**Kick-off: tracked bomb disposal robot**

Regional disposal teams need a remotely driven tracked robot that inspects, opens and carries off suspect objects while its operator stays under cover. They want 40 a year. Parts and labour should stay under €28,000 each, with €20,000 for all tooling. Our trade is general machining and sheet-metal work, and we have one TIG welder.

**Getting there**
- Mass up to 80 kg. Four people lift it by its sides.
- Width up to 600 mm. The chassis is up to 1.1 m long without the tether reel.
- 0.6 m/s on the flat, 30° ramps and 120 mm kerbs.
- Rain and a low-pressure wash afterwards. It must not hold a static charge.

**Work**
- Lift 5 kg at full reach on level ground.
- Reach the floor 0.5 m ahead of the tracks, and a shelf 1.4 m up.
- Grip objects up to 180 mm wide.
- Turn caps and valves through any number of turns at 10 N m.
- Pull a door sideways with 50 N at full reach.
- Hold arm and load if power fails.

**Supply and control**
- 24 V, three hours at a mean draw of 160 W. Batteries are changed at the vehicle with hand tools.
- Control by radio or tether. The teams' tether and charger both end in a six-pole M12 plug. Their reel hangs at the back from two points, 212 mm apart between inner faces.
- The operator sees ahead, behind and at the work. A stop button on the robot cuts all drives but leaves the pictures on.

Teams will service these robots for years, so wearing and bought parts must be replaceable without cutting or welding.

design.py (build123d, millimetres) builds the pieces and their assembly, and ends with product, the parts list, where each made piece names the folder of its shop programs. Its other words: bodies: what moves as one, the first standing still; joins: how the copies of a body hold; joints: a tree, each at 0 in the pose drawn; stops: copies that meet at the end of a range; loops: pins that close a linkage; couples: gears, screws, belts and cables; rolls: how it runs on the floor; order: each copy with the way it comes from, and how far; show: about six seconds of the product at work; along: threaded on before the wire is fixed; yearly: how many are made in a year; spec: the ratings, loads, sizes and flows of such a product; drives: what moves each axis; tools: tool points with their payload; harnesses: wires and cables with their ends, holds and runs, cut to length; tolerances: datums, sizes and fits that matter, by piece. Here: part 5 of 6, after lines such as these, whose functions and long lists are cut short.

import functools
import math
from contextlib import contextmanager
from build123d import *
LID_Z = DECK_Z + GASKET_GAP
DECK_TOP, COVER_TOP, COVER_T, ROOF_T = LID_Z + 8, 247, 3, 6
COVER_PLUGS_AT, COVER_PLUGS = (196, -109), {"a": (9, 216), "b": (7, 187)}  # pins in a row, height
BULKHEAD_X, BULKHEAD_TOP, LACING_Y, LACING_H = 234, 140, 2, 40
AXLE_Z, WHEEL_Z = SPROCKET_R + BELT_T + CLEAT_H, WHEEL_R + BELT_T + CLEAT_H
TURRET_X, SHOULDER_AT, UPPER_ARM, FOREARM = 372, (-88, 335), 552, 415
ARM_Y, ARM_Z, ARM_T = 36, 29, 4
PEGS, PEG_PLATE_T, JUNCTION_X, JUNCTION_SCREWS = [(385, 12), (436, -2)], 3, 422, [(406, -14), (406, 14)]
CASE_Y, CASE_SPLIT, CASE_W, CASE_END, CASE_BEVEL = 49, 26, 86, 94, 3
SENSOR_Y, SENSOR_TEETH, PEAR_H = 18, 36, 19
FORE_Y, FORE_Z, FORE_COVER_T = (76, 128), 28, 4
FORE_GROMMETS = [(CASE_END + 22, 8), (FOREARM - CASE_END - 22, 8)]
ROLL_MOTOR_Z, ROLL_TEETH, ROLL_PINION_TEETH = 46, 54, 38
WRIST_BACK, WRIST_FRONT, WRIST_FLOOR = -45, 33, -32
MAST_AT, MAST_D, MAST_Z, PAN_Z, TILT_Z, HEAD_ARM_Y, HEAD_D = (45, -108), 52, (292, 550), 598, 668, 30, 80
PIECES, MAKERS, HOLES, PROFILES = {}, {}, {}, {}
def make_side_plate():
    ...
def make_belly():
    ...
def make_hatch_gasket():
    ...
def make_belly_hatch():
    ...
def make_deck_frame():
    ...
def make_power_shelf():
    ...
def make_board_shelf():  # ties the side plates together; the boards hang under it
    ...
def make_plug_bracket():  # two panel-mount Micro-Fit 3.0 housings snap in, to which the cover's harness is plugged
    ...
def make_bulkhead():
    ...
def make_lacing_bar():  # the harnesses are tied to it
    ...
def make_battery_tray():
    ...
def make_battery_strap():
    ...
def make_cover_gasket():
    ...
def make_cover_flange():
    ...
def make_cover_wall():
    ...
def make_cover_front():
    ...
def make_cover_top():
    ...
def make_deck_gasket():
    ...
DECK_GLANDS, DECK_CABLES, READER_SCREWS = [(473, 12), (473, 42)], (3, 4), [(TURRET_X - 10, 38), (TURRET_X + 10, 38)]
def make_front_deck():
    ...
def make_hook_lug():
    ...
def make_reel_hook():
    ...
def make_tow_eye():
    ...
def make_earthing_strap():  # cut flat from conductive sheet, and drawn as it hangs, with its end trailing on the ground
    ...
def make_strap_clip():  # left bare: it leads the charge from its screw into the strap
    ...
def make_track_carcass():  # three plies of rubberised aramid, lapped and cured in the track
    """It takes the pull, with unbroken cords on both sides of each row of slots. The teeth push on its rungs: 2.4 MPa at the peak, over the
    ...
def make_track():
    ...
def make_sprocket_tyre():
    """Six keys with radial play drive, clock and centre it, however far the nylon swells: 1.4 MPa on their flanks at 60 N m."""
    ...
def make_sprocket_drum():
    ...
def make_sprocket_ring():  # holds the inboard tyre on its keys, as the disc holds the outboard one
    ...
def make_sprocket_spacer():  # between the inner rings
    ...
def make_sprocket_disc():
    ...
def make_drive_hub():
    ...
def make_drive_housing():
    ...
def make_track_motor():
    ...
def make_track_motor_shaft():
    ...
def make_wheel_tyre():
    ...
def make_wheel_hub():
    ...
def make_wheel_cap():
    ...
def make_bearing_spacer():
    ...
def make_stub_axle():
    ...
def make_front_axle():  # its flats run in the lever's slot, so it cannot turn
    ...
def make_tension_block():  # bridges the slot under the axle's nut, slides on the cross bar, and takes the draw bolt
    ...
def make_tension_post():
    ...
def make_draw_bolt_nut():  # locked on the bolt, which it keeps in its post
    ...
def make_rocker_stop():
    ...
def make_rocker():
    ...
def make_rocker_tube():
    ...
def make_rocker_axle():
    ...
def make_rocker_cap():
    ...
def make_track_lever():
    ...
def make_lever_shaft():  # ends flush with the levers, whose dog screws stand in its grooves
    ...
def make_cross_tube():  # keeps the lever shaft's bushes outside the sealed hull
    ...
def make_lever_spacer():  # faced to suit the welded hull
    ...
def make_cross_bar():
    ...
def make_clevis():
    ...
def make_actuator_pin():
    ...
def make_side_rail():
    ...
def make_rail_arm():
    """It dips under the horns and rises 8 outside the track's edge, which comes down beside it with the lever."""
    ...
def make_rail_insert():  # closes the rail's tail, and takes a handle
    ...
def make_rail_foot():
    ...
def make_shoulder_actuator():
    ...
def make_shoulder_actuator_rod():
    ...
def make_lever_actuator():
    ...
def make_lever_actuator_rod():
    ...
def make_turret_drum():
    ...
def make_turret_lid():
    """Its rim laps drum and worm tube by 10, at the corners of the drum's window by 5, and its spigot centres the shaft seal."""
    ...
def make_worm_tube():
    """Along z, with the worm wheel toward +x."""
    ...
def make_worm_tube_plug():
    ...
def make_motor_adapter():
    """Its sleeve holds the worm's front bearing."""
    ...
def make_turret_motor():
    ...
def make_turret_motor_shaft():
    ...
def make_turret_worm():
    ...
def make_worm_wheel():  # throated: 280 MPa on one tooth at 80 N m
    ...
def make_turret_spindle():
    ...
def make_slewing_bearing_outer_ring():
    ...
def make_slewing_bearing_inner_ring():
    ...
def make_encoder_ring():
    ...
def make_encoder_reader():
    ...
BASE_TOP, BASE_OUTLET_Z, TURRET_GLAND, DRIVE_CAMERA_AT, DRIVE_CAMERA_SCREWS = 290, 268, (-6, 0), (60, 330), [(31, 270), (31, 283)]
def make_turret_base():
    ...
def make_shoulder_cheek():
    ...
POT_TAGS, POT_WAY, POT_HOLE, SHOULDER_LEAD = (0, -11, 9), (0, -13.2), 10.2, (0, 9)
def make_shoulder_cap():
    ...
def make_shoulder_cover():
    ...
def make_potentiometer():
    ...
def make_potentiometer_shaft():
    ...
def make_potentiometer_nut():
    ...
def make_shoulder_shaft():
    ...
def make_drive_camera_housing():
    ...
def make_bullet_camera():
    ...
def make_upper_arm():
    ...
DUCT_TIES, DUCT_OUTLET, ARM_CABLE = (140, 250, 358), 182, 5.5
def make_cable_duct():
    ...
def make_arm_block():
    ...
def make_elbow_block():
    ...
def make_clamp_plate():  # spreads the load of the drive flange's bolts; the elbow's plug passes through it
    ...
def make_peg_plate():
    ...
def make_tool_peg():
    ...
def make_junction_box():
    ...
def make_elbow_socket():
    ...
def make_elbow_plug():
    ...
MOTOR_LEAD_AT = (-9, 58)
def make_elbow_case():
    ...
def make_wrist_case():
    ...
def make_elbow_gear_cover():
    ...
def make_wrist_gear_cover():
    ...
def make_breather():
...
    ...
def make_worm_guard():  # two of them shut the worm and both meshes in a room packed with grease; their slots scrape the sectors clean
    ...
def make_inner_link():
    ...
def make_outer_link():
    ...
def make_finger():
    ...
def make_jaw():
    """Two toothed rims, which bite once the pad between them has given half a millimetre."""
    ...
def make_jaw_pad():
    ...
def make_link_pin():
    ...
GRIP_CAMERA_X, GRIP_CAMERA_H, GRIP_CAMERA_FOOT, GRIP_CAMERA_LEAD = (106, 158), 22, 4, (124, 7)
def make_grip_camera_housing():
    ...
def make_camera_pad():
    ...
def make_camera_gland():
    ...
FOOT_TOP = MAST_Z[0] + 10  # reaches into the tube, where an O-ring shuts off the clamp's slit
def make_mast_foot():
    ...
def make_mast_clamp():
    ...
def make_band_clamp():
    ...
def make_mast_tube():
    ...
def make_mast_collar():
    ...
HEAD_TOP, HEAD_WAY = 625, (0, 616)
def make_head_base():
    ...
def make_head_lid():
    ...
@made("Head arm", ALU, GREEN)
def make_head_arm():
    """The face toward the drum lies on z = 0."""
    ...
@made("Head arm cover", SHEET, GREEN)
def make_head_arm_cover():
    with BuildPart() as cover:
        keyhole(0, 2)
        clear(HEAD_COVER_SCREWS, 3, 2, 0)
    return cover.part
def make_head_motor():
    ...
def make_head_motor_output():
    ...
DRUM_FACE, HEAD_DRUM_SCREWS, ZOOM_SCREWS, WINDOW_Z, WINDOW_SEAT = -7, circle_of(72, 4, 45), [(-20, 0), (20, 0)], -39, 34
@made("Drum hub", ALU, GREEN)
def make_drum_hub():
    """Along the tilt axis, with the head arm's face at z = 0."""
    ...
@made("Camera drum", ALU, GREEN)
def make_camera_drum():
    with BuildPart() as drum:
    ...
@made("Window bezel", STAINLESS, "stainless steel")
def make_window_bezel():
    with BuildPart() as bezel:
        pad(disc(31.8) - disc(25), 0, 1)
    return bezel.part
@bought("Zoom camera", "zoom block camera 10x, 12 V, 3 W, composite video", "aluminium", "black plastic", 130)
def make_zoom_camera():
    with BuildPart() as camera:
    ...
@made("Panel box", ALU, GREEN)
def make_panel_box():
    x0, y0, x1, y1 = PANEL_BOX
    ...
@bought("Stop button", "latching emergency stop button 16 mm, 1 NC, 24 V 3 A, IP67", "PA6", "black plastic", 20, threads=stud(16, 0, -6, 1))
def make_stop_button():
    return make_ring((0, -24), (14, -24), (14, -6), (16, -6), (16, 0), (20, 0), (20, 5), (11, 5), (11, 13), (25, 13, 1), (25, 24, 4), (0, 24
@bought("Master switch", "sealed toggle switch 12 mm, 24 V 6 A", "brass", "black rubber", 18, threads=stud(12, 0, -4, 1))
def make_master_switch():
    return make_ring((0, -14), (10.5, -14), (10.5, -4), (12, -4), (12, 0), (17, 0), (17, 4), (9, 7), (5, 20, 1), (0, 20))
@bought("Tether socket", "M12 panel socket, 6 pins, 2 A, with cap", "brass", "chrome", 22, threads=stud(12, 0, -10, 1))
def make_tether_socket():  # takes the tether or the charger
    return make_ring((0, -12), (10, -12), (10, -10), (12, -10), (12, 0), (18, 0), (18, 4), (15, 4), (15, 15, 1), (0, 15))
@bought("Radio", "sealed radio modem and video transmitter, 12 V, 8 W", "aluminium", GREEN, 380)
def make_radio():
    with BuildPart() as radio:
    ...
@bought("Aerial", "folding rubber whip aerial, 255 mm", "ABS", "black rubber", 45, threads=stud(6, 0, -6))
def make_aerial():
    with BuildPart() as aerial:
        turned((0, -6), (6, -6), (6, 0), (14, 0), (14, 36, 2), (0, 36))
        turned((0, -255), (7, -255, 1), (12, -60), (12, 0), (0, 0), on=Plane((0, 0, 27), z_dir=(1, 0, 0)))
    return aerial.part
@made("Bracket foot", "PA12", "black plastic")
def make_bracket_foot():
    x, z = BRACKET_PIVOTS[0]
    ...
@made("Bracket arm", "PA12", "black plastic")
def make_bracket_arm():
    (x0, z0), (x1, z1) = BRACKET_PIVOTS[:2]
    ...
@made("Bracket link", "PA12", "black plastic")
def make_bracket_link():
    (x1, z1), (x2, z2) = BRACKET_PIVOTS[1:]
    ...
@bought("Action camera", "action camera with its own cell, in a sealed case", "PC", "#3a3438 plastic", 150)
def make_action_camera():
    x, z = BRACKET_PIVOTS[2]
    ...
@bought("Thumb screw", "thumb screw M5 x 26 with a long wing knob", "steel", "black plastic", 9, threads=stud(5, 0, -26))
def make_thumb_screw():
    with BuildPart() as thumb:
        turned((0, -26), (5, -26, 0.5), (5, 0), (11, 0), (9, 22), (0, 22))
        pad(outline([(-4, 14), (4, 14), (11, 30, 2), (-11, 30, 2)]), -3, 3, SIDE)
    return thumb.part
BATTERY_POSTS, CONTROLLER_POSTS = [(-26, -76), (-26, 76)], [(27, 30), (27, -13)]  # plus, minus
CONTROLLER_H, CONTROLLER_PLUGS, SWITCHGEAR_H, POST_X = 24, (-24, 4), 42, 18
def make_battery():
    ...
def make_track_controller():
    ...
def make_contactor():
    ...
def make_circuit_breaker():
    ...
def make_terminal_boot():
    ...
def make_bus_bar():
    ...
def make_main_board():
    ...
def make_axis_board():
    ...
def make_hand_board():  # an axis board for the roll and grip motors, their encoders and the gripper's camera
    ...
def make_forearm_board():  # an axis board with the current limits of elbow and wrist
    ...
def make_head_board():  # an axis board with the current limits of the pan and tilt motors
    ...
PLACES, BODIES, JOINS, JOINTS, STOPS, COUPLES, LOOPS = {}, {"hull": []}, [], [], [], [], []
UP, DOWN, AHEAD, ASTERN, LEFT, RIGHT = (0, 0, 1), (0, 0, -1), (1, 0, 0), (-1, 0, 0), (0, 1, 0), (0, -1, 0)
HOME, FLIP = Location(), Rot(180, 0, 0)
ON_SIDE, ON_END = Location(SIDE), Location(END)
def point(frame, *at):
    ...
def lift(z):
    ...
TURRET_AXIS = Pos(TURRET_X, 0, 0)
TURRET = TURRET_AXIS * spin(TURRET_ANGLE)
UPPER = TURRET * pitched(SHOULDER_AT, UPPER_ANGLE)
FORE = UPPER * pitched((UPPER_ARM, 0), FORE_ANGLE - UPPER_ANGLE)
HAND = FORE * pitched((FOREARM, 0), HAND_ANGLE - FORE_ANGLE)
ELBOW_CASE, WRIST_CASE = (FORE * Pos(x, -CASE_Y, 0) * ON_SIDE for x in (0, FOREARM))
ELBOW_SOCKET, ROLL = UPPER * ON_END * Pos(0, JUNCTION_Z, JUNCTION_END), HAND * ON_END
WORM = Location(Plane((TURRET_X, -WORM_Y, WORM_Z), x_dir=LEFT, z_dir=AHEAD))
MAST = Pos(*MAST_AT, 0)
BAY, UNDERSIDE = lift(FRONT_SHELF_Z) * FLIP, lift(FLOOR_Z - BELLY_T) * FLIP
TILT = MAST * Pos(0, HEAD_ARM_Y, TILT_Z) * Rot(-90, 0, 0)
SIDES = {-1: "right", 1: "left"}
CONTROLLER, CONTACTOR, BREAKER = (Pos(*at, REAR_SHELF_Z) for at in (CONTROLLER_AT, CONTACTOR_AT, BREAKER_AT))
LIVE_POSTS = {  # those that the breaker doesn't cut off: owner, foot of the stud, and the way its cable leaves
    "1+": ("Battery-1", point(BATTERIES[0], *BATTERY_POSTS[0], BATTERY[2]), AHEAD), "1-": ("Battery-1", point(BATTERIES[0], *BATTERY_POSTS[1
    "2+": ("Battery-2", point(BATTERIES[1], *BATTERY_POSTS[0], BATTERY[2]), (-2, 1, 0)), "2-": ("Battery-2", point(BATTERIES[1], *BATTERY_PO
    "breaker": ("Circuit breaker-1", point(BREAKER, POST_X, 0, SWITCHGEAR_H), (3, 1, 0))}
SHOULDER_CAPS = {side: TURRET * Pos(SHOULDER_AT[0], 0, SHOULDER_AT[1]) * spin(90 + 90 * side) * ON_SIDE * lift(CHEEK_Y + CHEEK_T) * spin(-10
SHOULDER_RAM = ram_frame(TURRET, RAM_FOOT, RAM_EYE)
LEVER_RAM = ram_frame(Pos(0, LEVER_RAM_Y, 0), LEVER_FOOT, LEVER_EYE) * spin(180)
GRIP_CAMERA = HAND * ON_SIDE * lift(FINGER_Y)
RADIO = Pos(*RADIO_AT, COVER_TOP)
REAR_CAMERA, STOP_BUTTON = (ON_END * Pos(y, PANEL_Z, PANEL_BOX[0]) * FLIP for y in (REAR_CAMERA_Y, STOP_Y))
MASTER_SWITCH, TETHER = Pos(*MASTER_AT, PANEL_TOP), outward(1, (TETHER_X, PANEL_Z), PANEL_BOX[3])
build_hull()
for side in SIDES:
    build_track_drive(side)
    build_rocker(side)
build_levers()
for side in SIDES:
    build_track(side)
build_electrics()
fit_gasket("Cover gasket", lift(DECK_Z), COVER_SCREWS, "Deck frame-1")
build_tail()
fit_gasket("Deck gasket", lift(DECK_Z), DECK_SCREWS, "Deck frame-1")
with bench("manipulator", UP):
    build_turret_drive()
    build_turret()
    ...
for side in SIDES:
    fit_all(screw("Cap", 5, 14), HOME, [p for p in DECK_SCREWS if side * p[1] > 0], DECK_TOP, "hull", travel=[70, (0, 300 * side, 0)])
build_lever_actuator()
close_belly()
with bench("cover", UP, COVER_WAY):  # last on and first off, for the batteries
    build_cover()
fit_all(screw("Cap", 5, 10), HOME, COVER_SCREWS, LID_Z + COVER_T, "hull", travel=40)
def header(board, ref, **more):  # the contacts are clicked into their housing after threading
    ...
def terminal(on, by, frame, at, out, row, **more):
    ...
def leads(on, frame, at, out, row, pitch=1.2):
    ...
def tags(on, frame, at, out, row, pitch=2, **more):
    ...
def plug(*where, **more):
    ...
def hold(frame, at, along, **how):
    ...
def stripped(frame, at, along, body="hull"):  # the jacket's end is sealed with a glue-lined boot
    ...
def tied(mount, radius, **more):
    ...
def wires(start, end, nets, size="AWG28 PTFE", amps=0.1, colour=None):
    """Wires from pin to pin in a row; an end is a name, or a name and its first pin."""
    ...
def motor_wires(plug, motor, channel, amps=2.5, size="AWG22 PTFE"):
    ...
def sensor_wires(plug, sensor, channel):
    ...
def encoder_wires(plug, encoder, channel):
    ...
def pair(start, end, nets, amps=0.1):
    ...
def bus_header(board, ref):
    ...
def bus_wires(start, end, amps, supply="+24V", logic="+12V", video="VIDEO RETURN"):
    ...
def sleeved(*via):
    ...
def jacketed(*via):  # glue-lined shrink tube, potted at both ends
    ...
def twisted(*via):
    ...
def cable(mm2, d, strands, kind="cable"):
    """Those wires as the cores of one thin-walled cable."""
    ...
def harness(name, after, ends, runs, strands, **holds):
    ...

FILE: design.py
def wire_supply():
    def lug(on, frame, at, height, out):
        return terminal(on, "ring M5", Pos(point(frame, *at, height + 2)), (0, 0, 0), out, UP)

    def live(name):
        owner, foot, out = LIVE_POSTS[name]
        return lug(owner, Pos(foot), (0, 0), 0, out)

    controller, last = "Track controller-1", "@battery strap"
    for name, net, a, b, via in (
            ("Battery link", "BATTERY_MIDDLE", live("1+"), live("2-"), [115, (155, -76, 231)]),
            ("Battery plus", "BATTERY_PLUS", live("2+"), live("breaker"), [185, (150, 103, 220), (90, 106, 200)]),
            ("Battery minus", "GND", live("1-"), lug(controller, CONTROLLER, CONTROLLER_POSTS[1], CONTROLLER_H, (1, 1, 0)), [170, (64, 10, 212), (64, -45, 182)]),
            ("Drive supply", "+24V", lug("Contactor-1", CONTACTOR, (POST_X, 0), SWITCHGEAR_H, RIGHT), lug(controller, CONTROLLER, CONTROLLER_POSTS[0], CONTROLLER_H, LEFT), [76])):
        harness(name, last, {"a": a, "b": b}, [["a", *via, "b"]], wires("a", "b", net, "6 mm2 silicone", 40))
    for k, (side, name) in enumerate(SIDES.items(), 1):
        for x, lean, title, housing, pitch, strands in ((CONTROLLER_PLUGS[0], -15, "motor", "MR60 3", 4, wires("a", "b", "U V W", "AWG14 silicone", 17, "blue")),
                                                        (CONTROLLER_PLUGS[1], 25, "motor signals", "JST PH 7", 1.2, cable(0.14, 3.4, wires("a", "b", "+5V HALL_U HALL_V HALL_W GND BRAKE +24V", amps=0.4)))):
            outlet, y = Pos(0, 16 * side, AXLE_Z) * Rot(0, lean, 0), 14 - 13 * side
            ends = {"a": terminal(controller, housing, CONTROLLER, (x, y, CONTROLLER_H + 2), UP, AHEAD, keyed="the length of its lead"), "b": leads(f"Track motor-{k}", outlet, (0, 0, 30), UP, AHEAD, pitch)}
            harness(f"{name.title()} {title}", controller, ends, [["a", 150 + 35 * side, point(CONTROLLER, x, 43, 65 + 12 * side), "b"]], strands)
    harness("Control", "Tie mount-3",
            {"taps": terminal("Contactor-1", "Mini-Fit 2x2", CONTACTOR, (POST_X, -22, 16), RIGHT, AHEAD), "feed": terminal("Contactor-1", "spade 6.3", CONTACTOR, (0, -20, 16), RIGHT, AHEAD),
             "minus": {**lug(controller, CONTROLLER, CONTROLLER_POSTS[1], CONTROLLER_H + 1, (3, -2, 0)), "after": last}, "link": terminal(controller, "pluggable 5.08 3", CONTROLLER, (0, -31, CONTROLLER_H + 2), UP, AHEAD),
             "coil": header("Main board-1", "J1"), "can": header("Main board-1", "J2"), "supply": header("Main board-1", "J9")},
            [["taps", 50, "shelf", 160, (62, -60, 153), (85, -112, 152), "side"], ["feed", 66, "shelf"], ["minus", 105, (75, -110, 166), "side"], twisted("link", 165, (45, -116, 200), "side"),
             sleeved("side", 230, (225, -115, 152), (244, -70, 140), "wall"), ["wall", 125, (270, 62, 105), "coil"], twisted("wall", 145, (275, 85, 112), "can"), ["wall", 170, (275, 72, 95), "supply"]],
            wires(("supply", 2), "feed", "+24V", "AWG12 PTFE", 17) + wires("supply", "minus", "GND", "AWG12 PTFE", 18)
            + wires("coil", "taps", "BATTERY", "AWG20 PTFE", 2) + wires(("coil", 2), ("taps", 2), "COIL COIL_LOW", "AWG22 PTFE", 0.2) + wires("can", ("link", 2), "CANH CANL", "AWG24 PTFE"),
            shelf=tied(1, 2.3), side=tied(2, 3.4), wall=tied(3, 3.4))
    for name, source, ref, node, amps, rails in (("Deck bus", "Main board-1", "J7", "Axis board-2", 6, ("DECK_24V>+24V", "+12V_HULL>+12V")),
                                                 ("Shoulder bus", "Main board-1", "J10", "Axis board-1", 3.5, ("SHOULDER_24V>+24V", "+12V_HULL>+12V")), ("Head bus", "Axis board-1", "J2", "Head board-1", 0.5, ())):
        harness(name, controller, {"a": bus_header(source, ref), "b": bus_header(node, "J1")}, [twisted("a", 95, "b")], bus_wires("a", "b", amps, *rails, video=None))


def wire_cover():
    """Cover and hull part at two plugs, which a hand reaches from the right once the cover is lifted."""
    def plugs(out, **more):
        return {name: terminal("Plug bracket-1", f"Micro-Fit 2x{pins}", HOME, (*COVER_PLUGS_AT, z), out, UP, **more) for name, (pins, z) in COVER_PLUGS.items()}

    branches = (("panel", "Main board-1", "J3", 70), ("charger", "Main board-1", "J11", 90), ("modem", "Main board-1", "J4", 75), ("video", "Main board-1", "J5", 90),
                ("drive_a", "Head board-1", "J3", 75), ("drive_b", "Head board-1", "J4", 90), ("sense_a", "Head board-1", "J5", 60), ("sense_b", "Head board-1", "J6", 80))
    master, stop, line, rear, radio = "FUSED SWITCHED", "SWITCHED COIL", "LINE_A LINE_B VIDEO_TETHER GND", "+12V_REAR GND VIDEO_REAR", "+12V_RADIO GND RADIO_TX RADIO_RX VIDEO_RADIO"
    harness("Trunk", "@battery strap", {**{name: header(board, ref) for name, board, ref, _ in branches}, **plugs(AHEAD)},
            [["a", 70, "fork"], ["b", 43, "fork"], sleeved("fork", 175, (256, -80, 125), (250, -28, 102), "bar"), *(["bar", length, name] for name, _, _, length in branches)],
            cable(0.34, 3, wires("panel", "a", master, amps=1.5)) + cable(0.34, 3, wires(("panel", 3), ("a", 3), stop, amps=0.2))
            + cable(0.08, 2.4, wires(("panel", 5), ("a", 5), line)) + cable(0.08, 2.2, wires(("panel", 9), ("a", 9), rear))
            + wires("charger", ("a", 12), "CHARGE GND", "AWG22 PTFE", 2) + cable(0.14, 3, wires("modem", ("a", 14), radio, amps=0.7))
            + wires("video", "b", "+12V_MAST - - ZOOM", amps=0.25) + pair(("video", 2), ("b", 2), "GND VIDEO_MAST", 0.25)
            + motor_wires("drive_a", ("b", 5), "A", 0.3, "AWG26 PTFE") + sensor_wires("sense_a", ("b", 7), "A") + motor_wires("drive_b", ("b", 10), "B", 0.3, "AWG26 PTFE") + sensor_wires("sense_b", ("b", 12), "B"),
            fork=hold(HOME, (236, -103, 165), (1, 0.4, -1.6)), bar=hold(BAY, (278, LACING_Y, LACING_H + 4.5), AHEAD, tie="Lacing bar-1"))
    harness("Cover", "Radio-1",
            {**{name: {**end, "mates": f"Trunk.{name}"} for name, end in plugs(ASTERN, after="@cover").items()},
             "stop": tags("Stop button-1", STOP_BUTTON, (0, 0, -24), DOWN, AHEAD, 5), "master": tags("Master switch-1", MASTER_SWITCH, (0, 0, -14), DOWN, AHEAD, 4),
             "tether": tags("Tether socket-1", TETHER, (0, 0, -12), DOWN, AHEAD), "rear": plug("Bullet camera-3", "JST SH 3", REAR_CAMERA, (0, 0, -30), DOWN, AHEAD),
             "radio": plug("Radio-1", "JST GH 5", RADIO, (0, 0, 0), DOWN, LEFT), "zoom": plug("Zoom camera-1", "JST SH 4", TILT, (0, 0, WINDOW_Z + 16), UP, AHEAD, after="Zoom camera-1"),
             "pan": tags("Head motor-1", MAST, (9, -12, PAN_Z + 16), (-1, 0, 1), LEFT, after="Head motor-1"), "tilt": tags("Head motor-2", TILT, (9, 14, 24), LEFT, UP, after="Head motor-2")},
            [["stop", 85, "box"], ["master", 80, "box"], ["tether", 95, "box"], ["rear", 65, "box"], ["radio", 70, "roof", 115, "box"], sleeved("box", 134, (62, -80, 233), "edge"),
             ["edge", 118, (145, -113, 195), "a"], ["edge", 140, (145, -105, 165), "b"], ["edge", 125, point(MAST, 20, 0, 228), point(MAST, 0, 0, 260), "foot"],
             *(["foot", length, *(point(MAST, 0, y, z) for z in (420, 560, PAN_Z + 12)), name] for y, name, length in ((1.3, "neck", 340), (-1.7, "head", 345))), ["head", 48, point(MAST, -8, -23, 619), "pan"],
             ["neck", 45, point(MAST, 0, 44, 614), "arm", 30, "tilt"], ["arm", 140, point(TILT, 8, 12, 35), point(TILT, 0, 0, 25), "zoom"]],
            cable(0.34, 3, wires("a", "master", master, amps=1.5)) + cable(0.34, 3, wires(("a", 3), "stop", stop, amps=0.2))
            + cable(0.08, 2.4, wires(("a", 5), "tether", line)) + cable(0.08, 2.2, wires(("a", 9), "rear", rear))
            + wires(("a", 12), ("tether", 5), "CHARGE GND", "AWG22 PTFE", 2) + cable(0.14, 3, wires(("a", 14), "radio", radio, amps=0.7))
            + wires("b", "zoom", "+12V_MAST - - ZOOM", amps=0.25) + pair(("b", 2), ("zoom", 2), "GND VIDEO_MAST", 0.25)
            + wires(("b", 5), "pan", "M1_A M2_A", "AWG26 PTFE", 0.3) + sensor_wires(("b", 7), ("pan", 3), "A") + wires(("b", 10), "tilt", "M1_B M2_B", "AWG26 PTFE", 0.3) + sensor_wires(("b", 12), ("tilt", 3), "B"),
            roof=tied(4, 1.5), box=tied(5, 4), edge=tied(6, 4.4), head=tied(7, 1.2, after="Head motor-1"), arm=tied(8, 1.6, after="Head motor-2"),
            foot=hold(MAST, (0, 0, FOOT_TOP - 1.5), UP, by="Cable bung 16x4-1"), neck=hold(MAST * ON_SIDE, (*HEAD_WAY, -22), UP, by="Cable bung 10x3-1", after="Head motor-1"))


def wire_deck():
    board, glands = "Axis board-2", [hold(HOME, (*at, DECK_TOP + 14), UP, by=f"Cable gland M12x{d}-1") for at, d in zip(DECK_GLANDS, DECK_CABLES)]
    harness("Turret motor", "Cable gland M12x3-1", {"drive": header(board, "J3"), "motor": leads("Turret motor-1", WORM, (14.1, 14.1, 160), (1, 1, 0), UP)},
            [["drive", 190, (450, -15, 100), "gland", 145, (500, 8, 238), (528, -35, 243), "motor"]], cable(0.34, DECK_CABLES[0], motor_wires("drive", "motor", "A", 3)), gland=glands[0])
    harness("Turret encoder", "Encoder reader-1", {"sense": header(board, "J5"), "reader": leads("Encoder reader-1", TURRET_AXIS, (15, 34, LID_Z - 6), AHEAD, LEFT)},
            [["sense", 140, (432, -4, 125), (430, 8, 160), "reader"]], cable(0.08, 2.2, sensor_wires("sense", "reader", "A")))
    harness("Lever", glands[1]["by"], {"drive": header(board, "J4"), "sense": header(board, "J6"), "jacket": stripped(HOME, (*DECK_GLANDS[1], LID_Z - 20), UP),
                                       "ram": terminal("Lever actuator-1", "M8 5", LEVER_RAM, (-44, 0, 136), UP, LEFT)},
            [["drive", 183, (468, 5, 100), "jacket"], ["sense", 158, (468, 10, 108), "jacket"], ["jacket", 42, "gland", 205, (505, 55, 250), "ram"]],
            motor_wires("drive", "jacket", "B", 3) + sensor_wires("sense", ("jacket", 3), "B")
            + cable(0.34, DECK_CABLES[1], wires("jacket", "ram", "M1_B M2_B", amps=3) + sensor_wires(("jacket", 3), ("ram", 3), "B"), "robot cable"), gland=glands[1])


def through_case(k, joint, frame, hand):
    """Holds where a bundle leaves a gear case and enters the forearm, the sealed run between them, and the potentiometer's run and end."""
    x, z = FORE_GROMMETS[k - 1]
    holds = {"outlet": hold(frame, (hand * 17, PEAR_CABLE[0], CASE_W + PEAR_CABLE[1]), AHEAD, by=f"Strain relief-{k}", after=f"@{joint} sensor"),
             "inlet": hold(FORE * ON_SIDE, (x, z, FORE_Y[1] - 4), UP, by="glue", on=f"Grommet 4.5x8-{k}")}  # the jacket runs through the grommet, and is potted behind it
    seat = frame * Pos(0, SENSOR_Y, CASE_W + PEAR_H)
    runs = [jacketed("outlet", 121, point(frame, hand * 85, 10, 104), point(FORE * ON_SIDE, x, z, FORE_Y[1] + 6), "inlet"), ["pot", 31, point(seat, *POT_WAY, -1.5), "outlet"]]
    return holds, runs, tags(f"Potentiometer-{k + 1}", seat, POT_TAGS, (0, -1, -2), AHEAD, 1.5, after=f"@{joint} sensor")


def wire_arm():
    board, turret = "Forearm board-1", functools.partial(point, TURRET)
    branches = ("bus", "Main board-1", "J6", 65), ("video", "Main board-1", "J8", 65), ("drive", "Axis board-1", "J4", 90), ("sense", "Axis board-1", "J6", 75)
    holds, runs, pot = through_case(1, "elbow", ELBOW_CASE, 1)
    ties = {f"duct_{k}": hold(UPPER, (x, 0, 3 + ARM_CABLE / 2), AHEAD, tie="Cable duct-1", after="Cable duct-1") for k, x in enumerate(DUCT_TIES, 1)}
    seals = {name: hold(TURRET, (0, 41 * side, BASE_OUTLET_Z), LEFT, by=f"Cable bung 5x2-{k}") for k, (side, name) in enumerate(SIDES.items(), 1)}
    cores = (("+24V", 1, "red 0.85 mm2", 7.5), ("+12V", 2, "orange", 0.3), ("CANH", 3, "yellow", 0.1), ("CANL", 4, "green", 0.1), ("GND", 5, "black 0.85 mm2", 7.5),
             ("VIDEO", 7, "white", 0.1), ("RETURN", 8, "black", 0.1), ("M1_B", 9, "brown 0.34 mm2", 3), ("M2_B", 10, "blue 0.34 mm2", 3))
    hybrid = {"kind": "10x0.08 PTFE hybrid robot cable", "d": ARM_CABLE, "from": "low", "to": "high",  # the gland seals on its jacket; below it the loose cores take the turret's twist
              "cores": [[net, str(pin), str(pin), colour, amps] for net, pin, colour, amps in cores]}
    harness("Arm", "Junction box-1",
            {**{name: header(on, ref) for name, on, ref, _ in branches}, "bus": bus_header("Main board-1", "J6"), "socket": tags("Elbow socket-1", ELBOW_SOCKET, (0, 0, -6), DOWN, AHEAD, 1.5),
             "camera": plug("Bullet camera-1", "JST SH 3", TURRET * ON_END, (*DRIVE_CAMERA_AT, 40), DOWN, AHEAD, after="Drive camera housing-1"),
             "angle": tags("Potentiometer-1", SHOULDER_CAPS[-1] * lift(8), POT_TAGS, RIGHT, AHEAD, after="Potentiometer-1"), "ram": tags("Shoulder actuator-1", SHOULDER_RAM, (-56, 0, 50), (-1, 0, 1), LEFT),
             "low": stripped(TURRET, (*TURRET_GLAND, BASE_TOP - 14), UP, "turret"), "high": stripped(UPPER, (DUCT_TIES[0] + 8, 0, 3 + ARM_CABLE / 2), AHEAD, "upper arm")},
            [*([name, length, "bar"] for name, _, _, length in branches), ["bar", 217, turret(0, 0, 150), turret(0, 0, 185), "low"], *(["bar", 210, turret(0, 6 * side, 150), turret(0, 7 * side, 250), turret(0, 20 * side, BASE_OUTLET_Z), name] for side, name in SIDES.items()),
             ["left", 135, turret(-8, 62, 295), turret(0, 60, 325), "camera"], ["right", 135, turret(-30, -66, 275), turret(-80, -67, 290), "angle"],
             ["low", 10, "gland", 235, turret(-5, 0, 365), "duct_1", 8, "high"], sleeved("high", 106, "duct_2", 110, "duct_3", 100, point(UPPER, JUNCTION_X, 0, ARM_Z - 2), "socket"),
             sleeved("high", 49, point(UPPER, DUCT_OUTLET - 10, 0, 15), "drop", 200, "can", 75, "ram")],
            bus_wires("bus", "low", 7.5, "ARM_24V>+24V", "+12V_ARM>+12V", "VIDEO_GRIP>VIDEO GND>RETURN") + motor_wires("drive", ("low", 9), "B", 3) + [hybrid]
            + bus_wires("high", "socket", 7.5) + wires(("high", 9), "ram", "M1_B M2_B", "AWG22 PTFE", 3)
            + cable(0.08, 2.2, wires("video", "camera", "+12V_DRIVE GND VIDEO_DRIVE"), "robot cable") + cable(0.08, 2.2, sensor_wires("sense", "angle", "B"), "robot cable"),
            bar=hold(BAY, (398, LACING_Y - 4, LACING_H - 3), AHEAD, tie="Lacing bar-1"), gland=hold(TURRET, (*TURRET_GLAND, BASE_TOP - 4), UP, by=f"Cable gland M16x{ARM_CABLE}-1"), **ties, **seals,
            can=hold(SHOULDER_RAM, (-56.2, 0, 122), UP, tie="Shoulder actuator-1"), drop=hold(UPPER, (DUCT_OUTLET, 0, 2), UP, by="Grommet 3x8-1"))
    harness("Elbow", "Elbow plug-1", {"plug": plug("Elbow socket-1", "M17 8", ELBOW_SOCKET, (0, 0, 52), UP, AHEAD, drawn="Elbow plug-1"), "node": bus_header(board, "J1"), "sense": header(board, "J5"), "pot": pot},
            [jacketed("plug", 385, point(UPPER, 540, 25, 60), point(UPPER, UPPER_ARM, 76, 25), point(UPPER, UPPER_ARM, ARM_Y, 0), point(ELBOW_CASE, 0, 0, -10), point(ELBOW_CASE, 0, 0, 88), "outlet"),
             *runs, ["inlet", 105, "node"], ["inlet", 105, "sense"]], bus_wires("plug", "node", 7.5) + sensor_wires("sense", "pot", "A"), **holds)
    for k, (joint, frame, hand, ref, channel, length) in enumerate((("Elbow", ELBOW_CASE, 1, "J3", "A", 110), ("Wrist", WRIST_CASE, -1, "J4", "B", 135)), 1):
        harness(f"{joint} motor", board, {"drive": header(board, ref), "motor": leads(f"Joint motor-{k}", frame, (hand * 75.3, *MOTOR_LEAD_AT), (hand, 0, 0), UP)},
                [["motor", 27, "wall", length, "drive"]], cable(0.34, 3.8, wires("drive", "motor", f"BRAKE_{channel} +24V_BRAKES", amps=0.2) + motor_wires("drive", ("motor", 3), channel)),
                wall=hold(frame, (hand * (CASE_END + 8.5), *MOTOR_LEAD_AT), AHEAD, by=f"Cable bung 8x4-{k}"))


def wire_hand():
    board, (holds, runs, pot) = "Hand board-1", through_case(2, "wrist", WRIST_CASE, -1)
    harness("Wrist", "@wrist", {"bus": bus_header("Forearm board-1", "J2"), "sense": header("Forearm board-1", "J6"), "pot": pot, "node": bus_header(board, "J1")},
            [["bus", 130, "inlet"], ["sense", 150, "inlet"], *runs,
             ["outlet", 172, point(WRIST_CASE, 0, 0, 88), point(WRIST_CASE, 0, 0, -10), "way", 80, point(HAND, -62, -17, -10), "node"]],
            bus_wires("bus", "node", 3) + sensor_wires("sense", "pot", "B"), **holds, way=hold(HAND, (WRIST_BACK + 2, *WRIST_WAY), AHEAD, by="Cable bung 6x4-1", after="Slip ring-1"))
    harness("Roll motor", "@slip ring box", {"motor": leads("Roll motor-1", HAND, (*ROLL_LEAD, ROLL_MOTOR_Z - 6), DOWN, AHEAD, 0.6), "drive": header(board, "J3"), "sense": header(board, "J5")},
            [{"via": ["motor", 15, "roof"], "cover": "shrink"}, ["roof", 105, "drive"], ["roof", 105, "sense"]],
            wires("drive", "motor", "BRAKE_A +24V_BRAKES", amps=0.2) + motor_wires("drive", ("motor", 3), "A", 1.5) + encoder_wires("sense", ("motor", 5), "A"),
            roof=hold(HAND, (*ROLL_LEAD, 25.5), UP, by="Cable bung 6x4-2"))  # the sleeve is lined with glue, which fills it
    harness("Roll index", "@slip ring box", {"switch": leads("Index switch-1", HAND, (INDEX_X - 2, 23.2, -4), DOWN, AHEAD), "index": header(board, "J8")},
            [["switch", 80, "index"]], wires("index", "switch", "+3V3 INDEX GND", amps=0.02))
    harness("Slip ring", "@slip ring box", {"ring": leads("Slip ring-1", HAND, (-78, -3.8, 10.4), (0, -1, 1), AHEAD, 1), "drive": header(board, "J4"), "sense": header(board, "J6"), "video": header(board, "J7")},
            [["ring", 27, "wall", 85, "drive"], ["wall", 85, "sense"], ["wall", 85, "video"]],
            motor_wires("drive", "ring", "B", 1.3, "AWG26 PTFE") + encoder_wires("sense", ("ring", 3), "B") + wires("video", ("ring", 7), "+12V_CAMERA RETURN VIDEO"),
            wall=hold(HAND, (-78, -23.3, 2), UP, by="glue", on="Slip ring box-1"))
    harness("Gripper", "@roll spindle",
            {"ring": leads("Slip ring rotor-1", HAND, (-44, 0, 0), AHEAD, UP, 1), "motor": plug("Grip motor-1", "JST PH 6", HAND, (GRIP_MOTOR_X - 72, 6, 0), ASTERN, UP, after="Grip motor-1"),
             "camera": plug("Bullet camera-2", "JST SH 3", GRIP_CAMERA, (GRIP_CAMERA_X[1] - 30, 0, GRIP_CAMERA_H), ASTERN, LEFT)},
            [["ring", 90, "motor"], ["ring", 125, point(HAND, -18, -15.5, 0), point(HAND, 42, -15.5, 0), "palm"],
             jacketed("palm", 105, point(GRIP_CAMERA, 94, 25, 6), point(GRIP_CAMERA, 114, 52, 9), "side"), ["side", 85, point(GRIP_CAMERA, 116, -8, 10), "camera"]],
            wires("ring", "motor", "M1_B M2_B", "AWG26 PTFE", 1.3) + encoder_wires(("ring", 3), ("motor", 3), "B") + wires(("ring", 7), "camera", "+12V_CAMERA RETURN VIDEO"),
            palm=hold(HAND, (70, *PALM_WAY), AHEAD, by="Camera gland-1", after="Camera gland-1"), side=hold(GRIP_CAMERA * ON_SIDE, (*GRIP_CAMERA_LEAD, -20.5), UP, by="Cable bung 6x3-2"))


wire_supply()
wire_cover()
wire_deck()
wire_arm()
wire_hand()


if __name__ == "__main__":
    assembly = Compound(children=[
        *[at * make_belly() for at in PLACES["Belly"]],  # Belly

        *[at * MAKERS["Clinch nut M4"]() for at in PLACES["Clinch nut M4"]],  # Clinch nut M4
        *[at * MAKERS["Clinch nut M5"]() for at in PLACES["Clinch nut M5"]],  # Clinch nut M5
        *[at * make_battery_tray() for at in PLACES["Battery tray"]],  # Battery tray
        *[at * make_bulkhead() for at in PLACES["Bulkhead"]],  # Bulkhead
        *[at * make_power_shelf() for at in PLACES["Power shelf"]],  # Power shelf
        *[at * make_side_plate() for at in PLACES["Side plate"]],  # Side plate
        *[at * make_plug_bracket() for at in PLACES["Plug bracket"]],  # Plug bracket
        *[at * make_board_shelf() for at in PLACES["Board shelf"]],  # Board shelf
        *[at * make_lacing_bar() for at in PLACES["Lacing bar"]],  # Lacing bar
        *[at * make_cross_tube() for at in PLACES["Cross tube"]],  # Cross tube
        *[at * make_hook_lug() for at in PLACES["Hook lug"]],  # Hook lug
        *[at * make_deck_frame() for at in PLACES["Deck frame"]],  # Deck frame
        *[at * MAKERS["Flanged bush 20"]() for at in PLACES["Flanged bush 20"]],  # Flanged bush 20
        *[at * make_rocker_stop() for at in PLACES["Rocker stop"]],  # Rocker stop
        *[at * make_rocker_axle() for at in PLACES["Rocker axle"]],  # Rocker axle
        *[at * MAKERS["Lock nut M12"]() for at in PLACES["Lock nut M12"]],  # Lock nut M12
        *[at * make_drive_housing() for at in PLACES["Drive housing"]],  # Drive housing
        *[at * MAKERS["O-ring 75x2"]() for at in PLACES["O-ring 75x2"]],  # O-ring 75x2
        *[at * make_track_motor() for at in PLACES["Track motor"]],  # Track motor
        *[at * make_track_motor_shaft() for at in PLACES["Track motor shaft"]],  # Track motor shaft
        *[at * MAKERS["Countersunk screw M5x20"]() for at in PLACES["Countersunk screw M5x20"]],  # Countersunk screw M5x20
        *[at * MAKERS["Cap screw M5x14"]() for at in PLACES["Cap screw M5x14"]],  # Cap screw M5x14
        *[at * make_sprocket_drum() for at in PLACES["Sprocket drum"]],  # Sprocket drum
        *[at * make_sprocket_tyre() for at in PLACES["Sprocket tyre"]],  # Sprocket tyre
        *[at * MAKERS["Bearing 6814 inner ring"]() for at in PLACES["Bearing 6814 inner ring"]],  # Bearing 6814 inner ring
        *[at * MAKERS["Bearing 6814 outer ring"]() for at in PLACES["Bearing 6814 outer ring"]],  # Bearing 6814 outer ring
        *[at * make_sprocket_ring() for at in PLACES["Sprocket ring"]],  # Sprocket ring
        *[at * MAKERS["Countersunk screw M5x12"]() for at in PLACES["Countersunk screw M5x12"]],  # Countersunk screw M5x12
        *[at * make_sprocket_spacer() for at in PLACES["Sprocket spacer"]],  # Sprocket spacer
        *[at * MAKERS["Spiral ring 70"]() for at in PLACES["Spiral ring 70"]],  # Spiral ring 70
        *[at * make_drive_hub() for at in PLACES["Drive hub"]],  # Drive hub
        *[at * MAKERS["Dowel 5x12"]() for at in PLACES["Dowel 5x12"]],  # Dowel 5x12
        *[at * make_sprocket_disc() for at in PLACES["Sprocket disc"]],  # Sprocket disc
        *[at * MAKERS["Countersunk screw M4x16"]() for at in PLACES["Countersunk screw M4x16"]],  # Countersunk screw M4x16
        *[at * MAKERS["Set screw M3x5"]() for at in PLACES["Set screw M3x5"]],  # Set screw M3x5
        *[at * make_rocker() for at in PLACES["Rocker"]],  # Rocker
        *[at * make_rocker_tube() for at in PLACES["Rocker tube"]],  # Rocker tube
        *[at * MAKERS["Flanged bush 16"]() for at in PLACES["Flanged bush 16"]],  # Flanged bush 16
        *[at * make_stub_axle() for at in PLACES["Stub axle"]],  # Stub axle
        *[at * MAKERS["Lock nut M10"]() for at in PLACES["Lock nut M10"]],  # Lock nut M10
        *[at * make_rocker_cap() for at in PLACES["Rocker cap"]],  # Rocker cap
        *[at * make_wheel_hub() for at in PLACES["Wheel hub"]],  # Wheel hub
        *[at * make_wheel_tyre() for at in PLACES["Wheel tyre"]],  # Wheel tyre
        *[at * MAKERS["Bearing 6202 inner ring"]() for at in PLACES["Bearing 6202 inner ring"]],  # Bearing 6202 inner ring
        *[at * MAKERS["Bearing 6202 outer ring"]() for at in PLACES["Bearing 6202 outer ring"]],  # Bearing 6202 outer ring
        *[at * make_bearing_spacer() for at in PLACES["Bearing spacer"]],  # Bearing spacer
        *[at * MAKERS["Bore circlip 35"]() for at in PLACES["Bore circlip 35"]],  # Bore circlip 35
        *[at * MAKERS["Circlip 15"]() for at in PLACES["Circlip 15"]],  # Circlip 15
        *[at * make_wheel_cap() for at in PLACES["Wheel cap"]],  # Wheel cap
        *[at * MAKERS["Countersunk screw M4x10"]() for at in PLACES["Countersunk screw M4x10"]],  # Countersunk screw M4x10
        *[at * make_lever_shaft() for at in PLACES["Lever shaft"]],  # Lever shaft
        *[at * make_lever_spacer() for at in PLACES["Lever spacer"]],  # Lever spacer
        *[at * make_track_lever() for at in PLACES["Track lever"]],  # Track lever
        *[at * make_tension_post() for at in PLACES["Tension post"]],  # Tension post
        *[at * make_front_axle() for at in PLACES["Front axle"]],  # Front axle
        *[at * make_tension_block() for at in PLACES["Tension block"]],  # Tension block
        *[at * make_draw_bolt_nut() for at in PLACES["Draw bolt nut"]],  # Draw bolt nut
        *[at * MAKERS["Draw bolt"]() for at in PLACES["Draw bolt"]],  # Draw bolt
        *[at * MAKERS["Dog screw M5x16"]() for at in PLACES["Dog screw M5x16"]],  # Dog screw M5x16
        *[at * make_cross_bar() for at in PLACES["Cross bar"]],  # Cross bar
        *[at * MAKERS["Dowel 8x30"]() for at in PLACES["Dowel 8x30"]],  # Dowel 8x30
        *[at * make_clevis() for at in PLACES["Clevis"]],  # Clevis
        *[at * MAKERS["Cap screw M5x30"]() for at in PLACES["Cap screw M5x30"]],  # Cap screw M5x30
        *[at * make_side_rail() for at in PLACES["Side rail"]],  # Side rail
        *[at * make_rail_insert() for at in PLACES["Rail insert"]],  # Rail insert
        *[at * make_rail_arm() for at in PLACES["Rail arm"]],  # Rail arm
        *[at * make_rail_foot() for at in PLACES["Rail foot"]],  # Rail foot
        *[at * MAKERS["Tube plug"]() for at in PLACES["Tube plug"]],  # Tube plug
        *[at * MAKERS["Cap screw M6x14"]() for at in PLACES["Cap screw M6x14"]],  # Cap screw M6x14
        *[at * make_track_carcass() for at in PLACES["Track carcass"]],  # Track carcass
        *[at * make_track() for at in PLACES["Track"]],  # Track
        *[at * MAKERS["Board spacer"]() for at in PLACES["Board spacer"]],  # Board spacer
        *[at * make_main_board() for at in PLACES["Main board"]],  # Main board
        *[at * make_head_board() for at in PLACES["Head board"]],  # Head board
        *[at * make_axis_board() for at in PLACES["Axis board"]],  # Axis board
        *[at * MAKERS["Cap screw M3x12"]() for at in PLACES["Cap screw M3x12"]],  # Cap screw M3x12
        *[at * make_track_controller() for at in PLACES["Track controller"]],  # Track controller
        *[at * MAKERS["Cap screw M4x8"]() for at in PLACES["Cap screw M4x8"]],  # Cap screw M4x8
        *[at * make_contactor() for at in PLACES["Contactor"]],  # Contactor
        *[at * make_circuit_breaker() for at in PLACES["Circuit breaker"]],  # Circuit breaker
        *[at * make_bus_bar() for at in PLACES["Bus bar"]],  # Bus bar
        *[at * MAKERS["Lock nut M5"]() for at in PLACES["Lock nut M5"]],  # Lock nut M5
        *[at * MAKERS["Tie mount"]() for at in PLACES["Tie mount"]],  # Tie mount
        *[at * MAKERS["Battery pad"]() for at in PLACES["Battery pad"]],  # Battery pad
        *[at * make_battery() for at in PLACES["Battery"]],  # Battery
        *[at * make_battery_strap() for at in PLACES["Battery strap"]],  # Battery strap
        *[at * MAKERS["Button screw M5x8"]() for at in PLACES["Button screw M5x8"]],  # Button screw M5x8
        *[at * make_terminal_boot() for at in PLACES["Terminal boot"]],  # Terminal boot
        *[at * make_cover_gasket() for at in PLACES["Cover gasket"]],  # Cover gasket
        *[at * MAKERS["Washer M5"]() for at in PLACES["Washer M5"]],  # Washer M5
        *[at * make_reel_hook() for at in PLACES["Reel hook"]],  # Reel hook
        *[at * MAKERS["Cap screw M6x22"]() for at in PLACES["Cap screw M6x22"]],  # Cap screw M6x22
        *[at * MAKERS["Lock nut M6"]() for at in PLACES["Lock nut M6"]],  # Lock nut M6
        *[at * make_tow_eye() for at in PLACES["Tow eye"]],  # Tow eye
        *[at * make_earthing_strap() for at in PLACES["Earthing strap"]],  # Earthing strap
        *[at * make_strap_clip() for at in PLACES["Strap clip"]],  # Strap clip
        *[at * MAKERS["Button screw M5x12"]() for at in PLACES["Button screw M5x12"]],  # Button screw M5x12
        *[at * make_deck_gasket() for at in PLACES["Deck gasket"]],  # Deck gasket
        *[at * make_turret_drum() for at in PLACES["Turret drum"]],  # Turret drum
        *[at * make_worm_tube() for at in PLACES["Worm tube"]],  # Worm tube
        *[at * make_front_deck() for at in PLACES["Front deck"]],  # Front deck
        *[at * MAKERS["Countersunk screw M6x16"]() for at in PLACES["Countersunk screw M6x16"]],  # Countersunk screw M6x16
        *[at * make_slewing_bearing_outer_ring() for at in PLACES["Slewing bearing outer ring"]],  # Slewing bearing outer ring
        *[at * make_slewing_bearing_inner_ring() for at in PLACES["Slewing bearing inner ring"]],  # Slewing bearing inner ring
        *[at * MAKERS["Cap screw M5x16"]() for at in PLACES["Cap screw M5x16"]],  # Cap screw M5x16
        *[at * make_worm_wheel() for at in PLACES["Worm wheel"]],  # Worm wheel
        *[at * make_turret_spindle() for at in PLACES["Turret spindle"]],  # Turret spindle
        *[at * make_turret_worm() for at in PLACES["Turret worm"]],  # Turret worm
        *[at * make_worm_tube_plug() for at in PLACES["Worm tube plug"]],  # Worm tube plug
        *[at * make_motor_adapter() for at in PLACES["Motor adapter"]],  # Motor adapter
        *[at * make_turret_motor() for at in PLACES["Turret motor"]],  # Turret motor
        *[at * make_turret_motor_shaft() for at in PLACES["Turret motor shaft"]],  # Turret motor shaft
        *[at * MAKERS["Cap screw M3x14"]() for at in PLACES["Cap screw M3x14"]],  # Cap screw M3x14
        *[at * make_turret_lid() for at in PLACES["Turret lid"]],  # Turret lid
        *[at * MAKERS["Countersunk screw M4x12"]() for at in PLACES["Countersunk screw M4x12"]],  # Countersunk screw M4x12
        *[at * MAKERS["Shaft seal 80"]() for at in PLACES["Shaft seal 80"]],  # Shaft seal 80
        *[at * make_encoder_ring() for at in PLACES["Encoder ring"]],  # Encoder ring
        *[at * make_encoder_reader() for at in PLACES["Encoder reader"]],  # Encoder reader
        *[at * MAKERS["Cap screw M3x16"]() for at in PLACES["Cap screw M3x16"]],  # Cap screw M3x16
        *[at * MAKERS["Countersunk screw M5x16"]() for at in PLACES["Countersunk screw M5x16"]],  # Countersunk screw M5x16
        *[at * MAKERS["Cable gland M12x3"]() for at in PLACES["Cable gland M12x3"]],  # Cable gland M12x3
        *[at * MAKERS["Cable gland M12x4"]() for at in PLACES["Cable gland M12x4"]],  # Cable gland M12x4
        *[at * make_turret_base() for at in PLACES["Turret base"]],  # Turret base
        *[at * MAKERS["Cable bung 5x2"]() for at in PLACES["Cable bung 5x2"]],  # Cable bung 5x2
        *[at * MAKERS["Dowel 5x16"]() for at in PLACES["Dowel 5x16"]],  # Dowel 5x16
        *[at * make_shoulder_cheek() for at in PLACES["Shoulder cheek"]],  # Shoulder cheek
        *[at * MAKERS["Cap screw M5x70"]() for at in PLACES["Cap screw M5x70"]],  # Cap screw M5x70
        *[at * MAKERS["Cable gland M16x5.5"]() for at in PLACES["Cable gland M16x5.5"]],  # Cable gland M16x5.5
        *[at * make_drive_camera_housing() for at in PLACES["Drive camera housing"]],  # Drive camera housing
        *[at * MAKERS["Cap screw M4x16"]() for at in PLACES["Cap screw M4x16"]],  # Cap screw M4x16
        *[at * make_bullet_camera() for at in PLACES["Bullet camera"]],  # Bullet camera
        *[at * MAKERS["Cable bung 8x3"]() for at in PLACES["Cable bung 8x3"]],  # Cable bung 8x3
        *[at * make_cable_duct() for at in PLACES["Cable duct"]],  # Cable duct
        *[at * MAKERS["Grommet 3x8"]() for at in PLACES["Grommet 3x8"]],  # Grommet 3x8
        *[at * make_upper_arm() for at in PLACES["Upper arm"]],  # Upper arm
        *[at * make_arm_block() for at in PLACES["Arm block"]],  # Arm block
        *[at * make_elbow_block() for at in PLACES["Elbow block"]],  # Elbow block
        *[at * MAKERS["Button screw M4x8"]() for at in PLACES["Button screw M4x8"]],  # Button screw M4x8
        *[at * make_peg_plate() for at in PLACES["Peg plate"]],  # Peg plate
        *[at * make_tool_peg() for at in PLACES["Tool peg"]],  # Tool peg
        *[at * MAKERS["Rubber buffer"]() for at in PLACES["Rubber buffer"]],  # Rubber buffer
        *[at * make_shoulder_shaft() for at in PLACES["Shoulder shaft"]],  # Shoulder shaft
        *[at * MAKERS["Dog screw M6x8"]() for at in PLACES["Dog screw M6x8"]],  # Dog screw M6x8
        *[at * MAKERS["Shim ring"]() for at in PLACES["Shim ring"]],  # Shim ring
        *[at * MAKERS["Bearing shield"]() for at in PLACES["Bearing shield"]],  # Bearing shield
        *[at * MAKERS["Bearing 32005 inner ring"]() for at in PLACES["Bearing 32005 inner ring"]],  # Bearing 32005 inner ring
        *[at * MAKERS["Bearing 32005 outer ring"]() for at in PLACES["Bearing 32005 outer ring"]],  # Bearing 32005 outer ring
        *[at * MAKERS["Cap shim"]() for at in PLACES["Cap shim"]],  # Cap shim
        *[at * make_shoulder_cap() for at in PLACES["Shoulder cap"]],  # Shoulder cap
        *[at * make_potentiometer() for at in PLACES["Potentiometer"]],  # Potentiometer
        *[at * make_potentiometer_shaft() for at in PLACES["Potentiometer shaft"]],  # Potentiometer shaft
        *[at * make_potentiometer_nut() for at in PLACES["Potentiometer nut"]],  # Potentiometer nut
        *[at * make_shoulder_cover() for at in PLACES["Shoulder cover"]],  # Shoulder cover
        *[at * MAKERS["Cable bung 6x3"]() for at in PLACES["Cable bung 6x3"]],  # Cable bung 6x3
        *[at * MAKERS["Cap screw M3x8"]() for at in PLACES["Cap screw M3x8"]],  # Cap screw M3x8
        *[at * MAKERS["Blanking plug"]() for at in PLACES["Blanking plug"]],  # Blanking plug
        *[at * make_shoulder_actuator() for at in PLACES["Shoulder actuator"]],  # Shoulder actuator
        *[at * make_shoulder_actuator_rod() for at in PLACES["Shoulder actuator rod"]],  # Shoulder actuator rod
        *[at * make_actuator_pin() for at in PLACES["Actuator pin"]],  # Actuator pin
        *[at * MAKERS["Circlip 10"]() for at in PLACES["Circlip 10"]],  # Circlip 10
        *[at * make_junction_box() for at in PLACES["Junction box"]],  # Junction box
        *[at * MAKERS["Cap screw M4x12"]() for at in PLACES["Cap screw M4x12"]],  # Cap screw M4x12
        *[at * MAKERS["Button screw M3x6"]() for at in PLACES["Button screw M3x6"]],  # Button screw M3x6
        *[at * make_elbow_socket() for at in PLACES["Elbow socket"]],  # Elbow socket
        *[at * make_forearm() for at in PLACES["Forearm"]],  # Forearm
        *[at * make_elbow_case() for at in PLACES["Elbow case"]],  # Elbow case
        *[at * make_joint_motor() for at in PLACES["Joint motor"]],  # Joint motor
        *[at * make_joint_motor_shaft() for at in PLACES["Joint motor shaft"]],  # Joint motor shaft
        *[at * MAKERS["Countersunk screw M3x10"]() for at in PLACES["Countersunk screw M3x10"]],  # Countersunk screw M3x10
        *[at * make_joint_shaft() for at in PLACES["Joint shaft"]],  # Joint shaft
        *[at * MAKERS["Bearing 6004 inner ring"]() for at in PLACES["Bearing 6004 inner ring"]],  # Bearing 6004 inner ring
        *[at * MAKERS["Bearing 6004 outer ring"]() for at in PLACES["Bearing 6004 outer ring"]],  # Bearing 6004 outer ring
        *[at * make_flexspline() for at in PLACES["Flexspline"]],  # Flexspline
        *[at * MAKERS["High-tensile screw M5x12"]() for at in PLACES["High-tensile screw M5x12"]],  # High-tensile screw M5x12
        *[at * make_circular_spline() for at in PLACES["Circular spline"]],  # Circular spline
        *[at * MAKERS["High-tensile screw M4x20"]() for at in PLACES["High-tensile screw M4x20"]],  # High-tensile screw M4x20
        *[at * MAKERS["Spiral ring 20"]() for at in PLACES["Spiral ring 20"]],  # Spiral ring 20
        *[at * MAKERS["Thrust washer"]() for at in PLACES["Thrust washer"]],  # Thrust washer
        *[at * make_input_gear() for at in PLACES["Input gear"]],  # Input gear
        *[at * MAKERS["Needle bearing"]() for at in PLACES["Needle bearing"]],  # Needle bearing
        *[at * MAKERS["Dowel 2x8"]() for at in PLACES["Dowel 2x8"]],  # Dowel 2x8
        *[at * make_wave_generator() for at in PLACES["Wave generator"]],  # Wave generator
        *[at * make_joint_pinion() for at in PLACES["Joint pinion"]],  # Joint pinion
        *[at * make_idler_gear() for at in PLACES["Idler gear"]],  # Idler gear
        *[at * MAKERS["Dowel 4x12"]() for at in PLACES["Dowel 4x12"]],  # Dowel 4x12
        *[at * make_elbow_gear_cover() for at in PLACES["Elbow gear cover"]],  # Elbow gear cover
        *[at * make_drive_flange() for at in PLACES["Drive flange"]],  # Drive flange
        *[at * MAKERS["Bearing 6906 inner ring"]() for at in PLACES["Bearing 6906 inner ring"]],  # Bearing 6906 inner ring
        *[at * MAKERS["Bearing 6906 outer ring"]() for at in PLACES["Bearing 6906 outer ring"]],  # Bearing 6906 outer ring
        *[at * MAKERS["Spiral ring 30"]() for at in PLACES["Spiral ring 30"]],  # Spiral ring 30
        *[at * MAKERS["Dowel 8x20"]() for at in PLACES["Dowel 8x20"]],  # Dowel 8x20
        *[at * make_shaft_nut() for at in PLACES["Shaft nut"]],  # Shaft nut
        *[at * MAKERS["Cap screw M4x60"]() for at in PLACES["Cap screw M4x60"]],  # Cap screw M4x60
        *[at * MAKERS["Cap screw M4x30"]() for at in PLACES["Cap screw M4x30"]],  # Cap screw M4x30
        *[at * make_breather() for at in PLACES["Breather"]],  # Breather
        *[at * make_shaft_gear() for at in PLACES["Shaft gear"]],  # Shaft gear
        *[at * MAKERS["Cable bung 8x4"]() for at in PLACES["Cable bung 8x4"]],  # Cable bung 8x4
        *[at * make_wrist_case() for at in PLACES["Wrist case"]],  # Wrist case
        *[at * make_wrist_gear_cover() for at in PLACES["Wrist gear cover"]],  # Wrist gear cover
        *[at * make_forearm_board() for at in PLACES["Forearm board"]],  # Forearm board
        *[at * MAKERS["Cap screw M3x6"]() for at in PLACES["Cap screw M3x6"]],  # Cap screw M3x6
        *[at * make_clamp_plate() for at in PLACES["Clamp plate"]],  # Clamp plate
        *[at * MAKERS["High-tensile screw M5x85"]() for at in PLACES["High-tensile screw M5x85"]],  # High-tensile screw M5x85
        *[at * MAKERS["Grommet 5x22"]() for at in PLACES["Grommet 5x22"]],  # Grommet 5x22
        *[at * make_elbow_plug() for at in PLACES["Elbow plug"]],  # Elbow plug
        *[at * make_wrist_housing() for at in PLACES["Wrist housing"]],  # Wrist housing
        *[at * MAKERS["Cable bung 6x4"]() for at in PLACES["Cable bung 6x4"]],  # Cable bung 6x4
        *[at * make_wrist_lid() for at in PLACES["Wrist lid"]],  # Wrist lid
        *[at * make_roll_motor() for at in PLACES["Roll motor"]],  # Roll motor
        *[at * make_roll_motor_shaft() for at in PLACES["Roll motor shaft"]],  # Roll motor shaft
        *[at * make_roll_pinion() for at in PLACES["Roll pinion"]],  # Roll pinion
        *[at * MAKERS["Bearing 6808 inner ring"]() for at in PLACES["Bearing 6808 inner ring"]],  # Bearing 6808 inner ring
        *[at * MAKERS["Bearing 6808 outer ring"]() for at in PLACES["Bearing 6808 outer ring"]],  # Bearing 6808 outer ring
        *[at * make_wrist_front_plate() for at in PLACES["Wrist front plate"]],  # Wrist front plate
        *[at * MAKERS["Shaft seal 45"]() for at in PLACES["Shaft seal 45"]],  # Shaft seal 45
        *[at * make_roll_spindle() for at in PLACES["Roll spindle"]],  # Roll spindle
        *[at * MAKERS["Index magnet"]() for at in PLACES["Index magnet"]],  # Index magnet
        *[at * MAKERS["Dowel 4x6"]() for at in PLACES["Dowel 4x6"]],  # Dowel 4x6
        *[at * make_roll_gear() for at in PLACES["Roll gear"]],  # Roll gear
        *[at * make_spindle_plug() for at in PLACES["Spindle plug"]],  # Spindle plug
        *[at * MAKERS["Spiral ring 40"]() for at in PLACES["Spiral ring 40"]],  # Spiral ring 40
        *[at * make_slip_ring() for at in PLACES["Slip ring"]],  # Slip ring
        *[at * make_slip_ring_rotor() for at in PLACES["Slip ring rotor"]],  # Slip ring rotor
        *[at * make_slip_ring_box() for at in PLACES["Slip ring box"]],  # Slip ring box
        *[at * make_index_switch() for at in PLACES["Index switch"]],  # Index switch
        *[at * make_slip_ring_lid() for at in PLACES["Slip ring lid"]],  # Slip ring lid
        *[at * MAKERS["Cap screw M4x65"]() for at in PLACES["Cap screw M4x65"]],  # Cap screw M4x65
        *[at * MAKERS["Countersunk screw M3x16"]() for at in PLACES["Countersunk screw M3x16"]],  # Countersunk screw M3x16
        *[at * make_sensor_housing() for at in PLACES["Sensor housing"]],  # Sensor housing
        *[at * make_sensor_gear() for at in PLACES["Sensor gear"]],  # Sensor gear
        *[at * MAKERS["Strain relief"]() for at in PLACES["Strain relief"]],  # Strain relief
        *[at * make_sensor_cap() for at in PLACES["Sensor cap"]],  # Sensor cap
        *[at * MAKERS["Cap screw M3x25"]() for at in PLACES["Cap screw M3x25"]],  # Cap screw M3x25
        *[at * make_board_box() for at in PLACES["Board box"]],  # Board box
        *[at * make_hand_board() for at in PLACES["Hand board"]],  # Hand board
        *[at * MAKERS["Button screw M3x20"]() for at in PLACES["Button screw M3x20"]],  # Button screw M3x20
        *[at * make_forearm_cover() for at in PLACES["Forearm cover"]],  # Forearm cover
        *[at * MAKERS["Grommet 4.5x8"]() for at in PLACES["Grommet 4.5x8"]],  # Grommet 4.5x8
        *[at * MAKERS["Button screw M3x8"]() for at in PLACES["Button screw M3x8"]],  # Button screw M3x8
        *[at * make_palm() for at in PLACES["Palm"]],  # Palm
        *[at * make_grip_motor() for at in PLACES["Grip motor"]],  # Grip motor
        *[at * make_grip_motor_shaft() for at in PLACES["Grip motor shaft"]],  # Grip motor shaft
        *[at * MAKERS["Flanged bush 10"]() for at in PLACES["Flanged bush 10"]],  # Flanged bush 10
        *[at * make_grip_worm() for at in PLACES["Grip worm"]],  # Grip worm
        *[at * make_gripper_nose() for at in PLACES["Gripper nose"]],  # Gripper nose
        *[at * make_worm_guard() for at in PLACES["Worm guard"]],  # Worm guard
        *[at * make_gripper_plate() for at in PLACES["Gripper plate"]],  # Gripper plate
        *[at * make_upper_sector() for at in PLACES["Upper sector"]],  # Upper sector
        *[at * MAKERS["Spring pin 6x26"]() for at in PLACES["Spring pin 6x26"]],  # Spring pin 6x26
        *[at * make_inner_link() for at in PLACES["Inner link"]],  # Inner link
        *[at * make_link_pin() for at in PLACES["Link pin"]],  # Link pin
        *[at * MAKERS["Circlip 8"]() for at in PLACES["Circlip 8"]],  # Circlip 8
        *[at * make_outer_link() for at in PLACES["Outer link"]],  # Outer link
        *[at * make_finger() for at in PLACES["Finger"]],  # Finger
        *[at * make_jaw() for at in PLACES["Jaw"]],  # Jaw
        *[at * make_jaw_pad() for at in PLACES["Jaw pad"]],  # Jaw pad
        *[at * MAKERS["Cap screw M4x10"]() for at in PLACES["Cap screw M4x10"]],  # Cap screw M4x10
        *[at * make_lower_sector() for at in PLACES["Lower sector"]],  # Lower sector
        *[at * make_camera_gland() for at in PLACES["Camera gland"]],  # Camera gland
        *[at * make_grip_camera_housing() for at in PLACES["Grip camera housing"]],  # Grip camera housing
        *[at * make_camera_pad() for at in PLACES["Camera pad"]],  # Camera pad
        *[at * make_lever_actuator() for at in PLACES["Lever actuator"]],  # Lever actuator
        *[at * make_lever_actuator_rod() for at in PLACES["Lever actuator rod"]],  # Lever actuator rod
        *[at * make_hatch_gasket() for at in PLACES["Hatch gasket"]],  # Hatch gasket
        *[at * make_belly_hatch() for at in PLACES["Belly hatch"]],  # Belly hatch
        *[at * make_cover_flange() for at in PLACES["Cover flange"]],  # Cover flange
        *[at * make_cover_wall() for at in PLACES["Cover wall"]],  # Cover wall
        *[at * make_cover_front() for at in PLACES["Cover front"]],  # Cover front
        *[at * make_cover_top() for at in PLACES["Cover top"]],  # Cover top
        *[at * MAKERS["Isolator cap"]() for at in PLACES["Isolator cap"]],  # Isolator cap
        *[at * make_mast_foot() for at in PLACES["Mast foot"]],  # Mast foot
        *[at * MAKERS["Button screw M5x16"]() for at in PLACES["Button screw M5x16"]],  # Button screw M5x16
        *[at * make_band_clamp() for at in PLACES["Band clamp"]],  # Band clamp
        *[at * make_mast_clamp() for at in PLACES["Mast clamp"]],  # Mast clamp
        *[at * MAKERS["O-ring 39x5"]() for at in PLACES["O-ring 39x5"]],  # O-ring 39x5
        *[at * MAKERS["Cable bung 16x4"]() for at in PLACES["Cable bung 16x4"]],  # Cable bung 16x4
        *[at * make_mast_tube() for at in PLACES["Mast tube"]],  # Mast tube
        *[at * MAKERS["Cap screw M5x20"]() for at in PLACES["Cap screw M5x20"]],  # Cap screw M5x20
        *[at * MAKERS["Set screw M4x10"]() for at in PLACES["Set screw M4x10"]],  # Set screw M4x10
        *[at * make_mast_collar() for at in PLACES["Mast collar"]],  # Mast collar
        *[at * make_head_base() for at in PLACES["Head base"]],  # Head base
        *[at * MAKERS["Cable bung 10x3"]() for at in PLACES["Cable bung 10x3"]],  # Cable bung 10x3
        *[at * MAKERS["Bearing 6704 inner ring"]() for at in PLACES["Bearing 6704 inner ring"]],  # Bearing 6704 inner ring
        *[at * MAKERS["Bearing 6704 outer ring"]() for at in PLACES["Bearing 6704 outer ring"]],  # Bearing 6704 outer ring
        *[at * make_head_motor() for at in PLACES["Head motor"]],  # Head motor
        *[at * make_head_motor_output() for at in PLACES["Head motor output"]],  # Head motor output
        *[at * make_head_lid() for at in PLACES["Head lid"]],  # Head lid
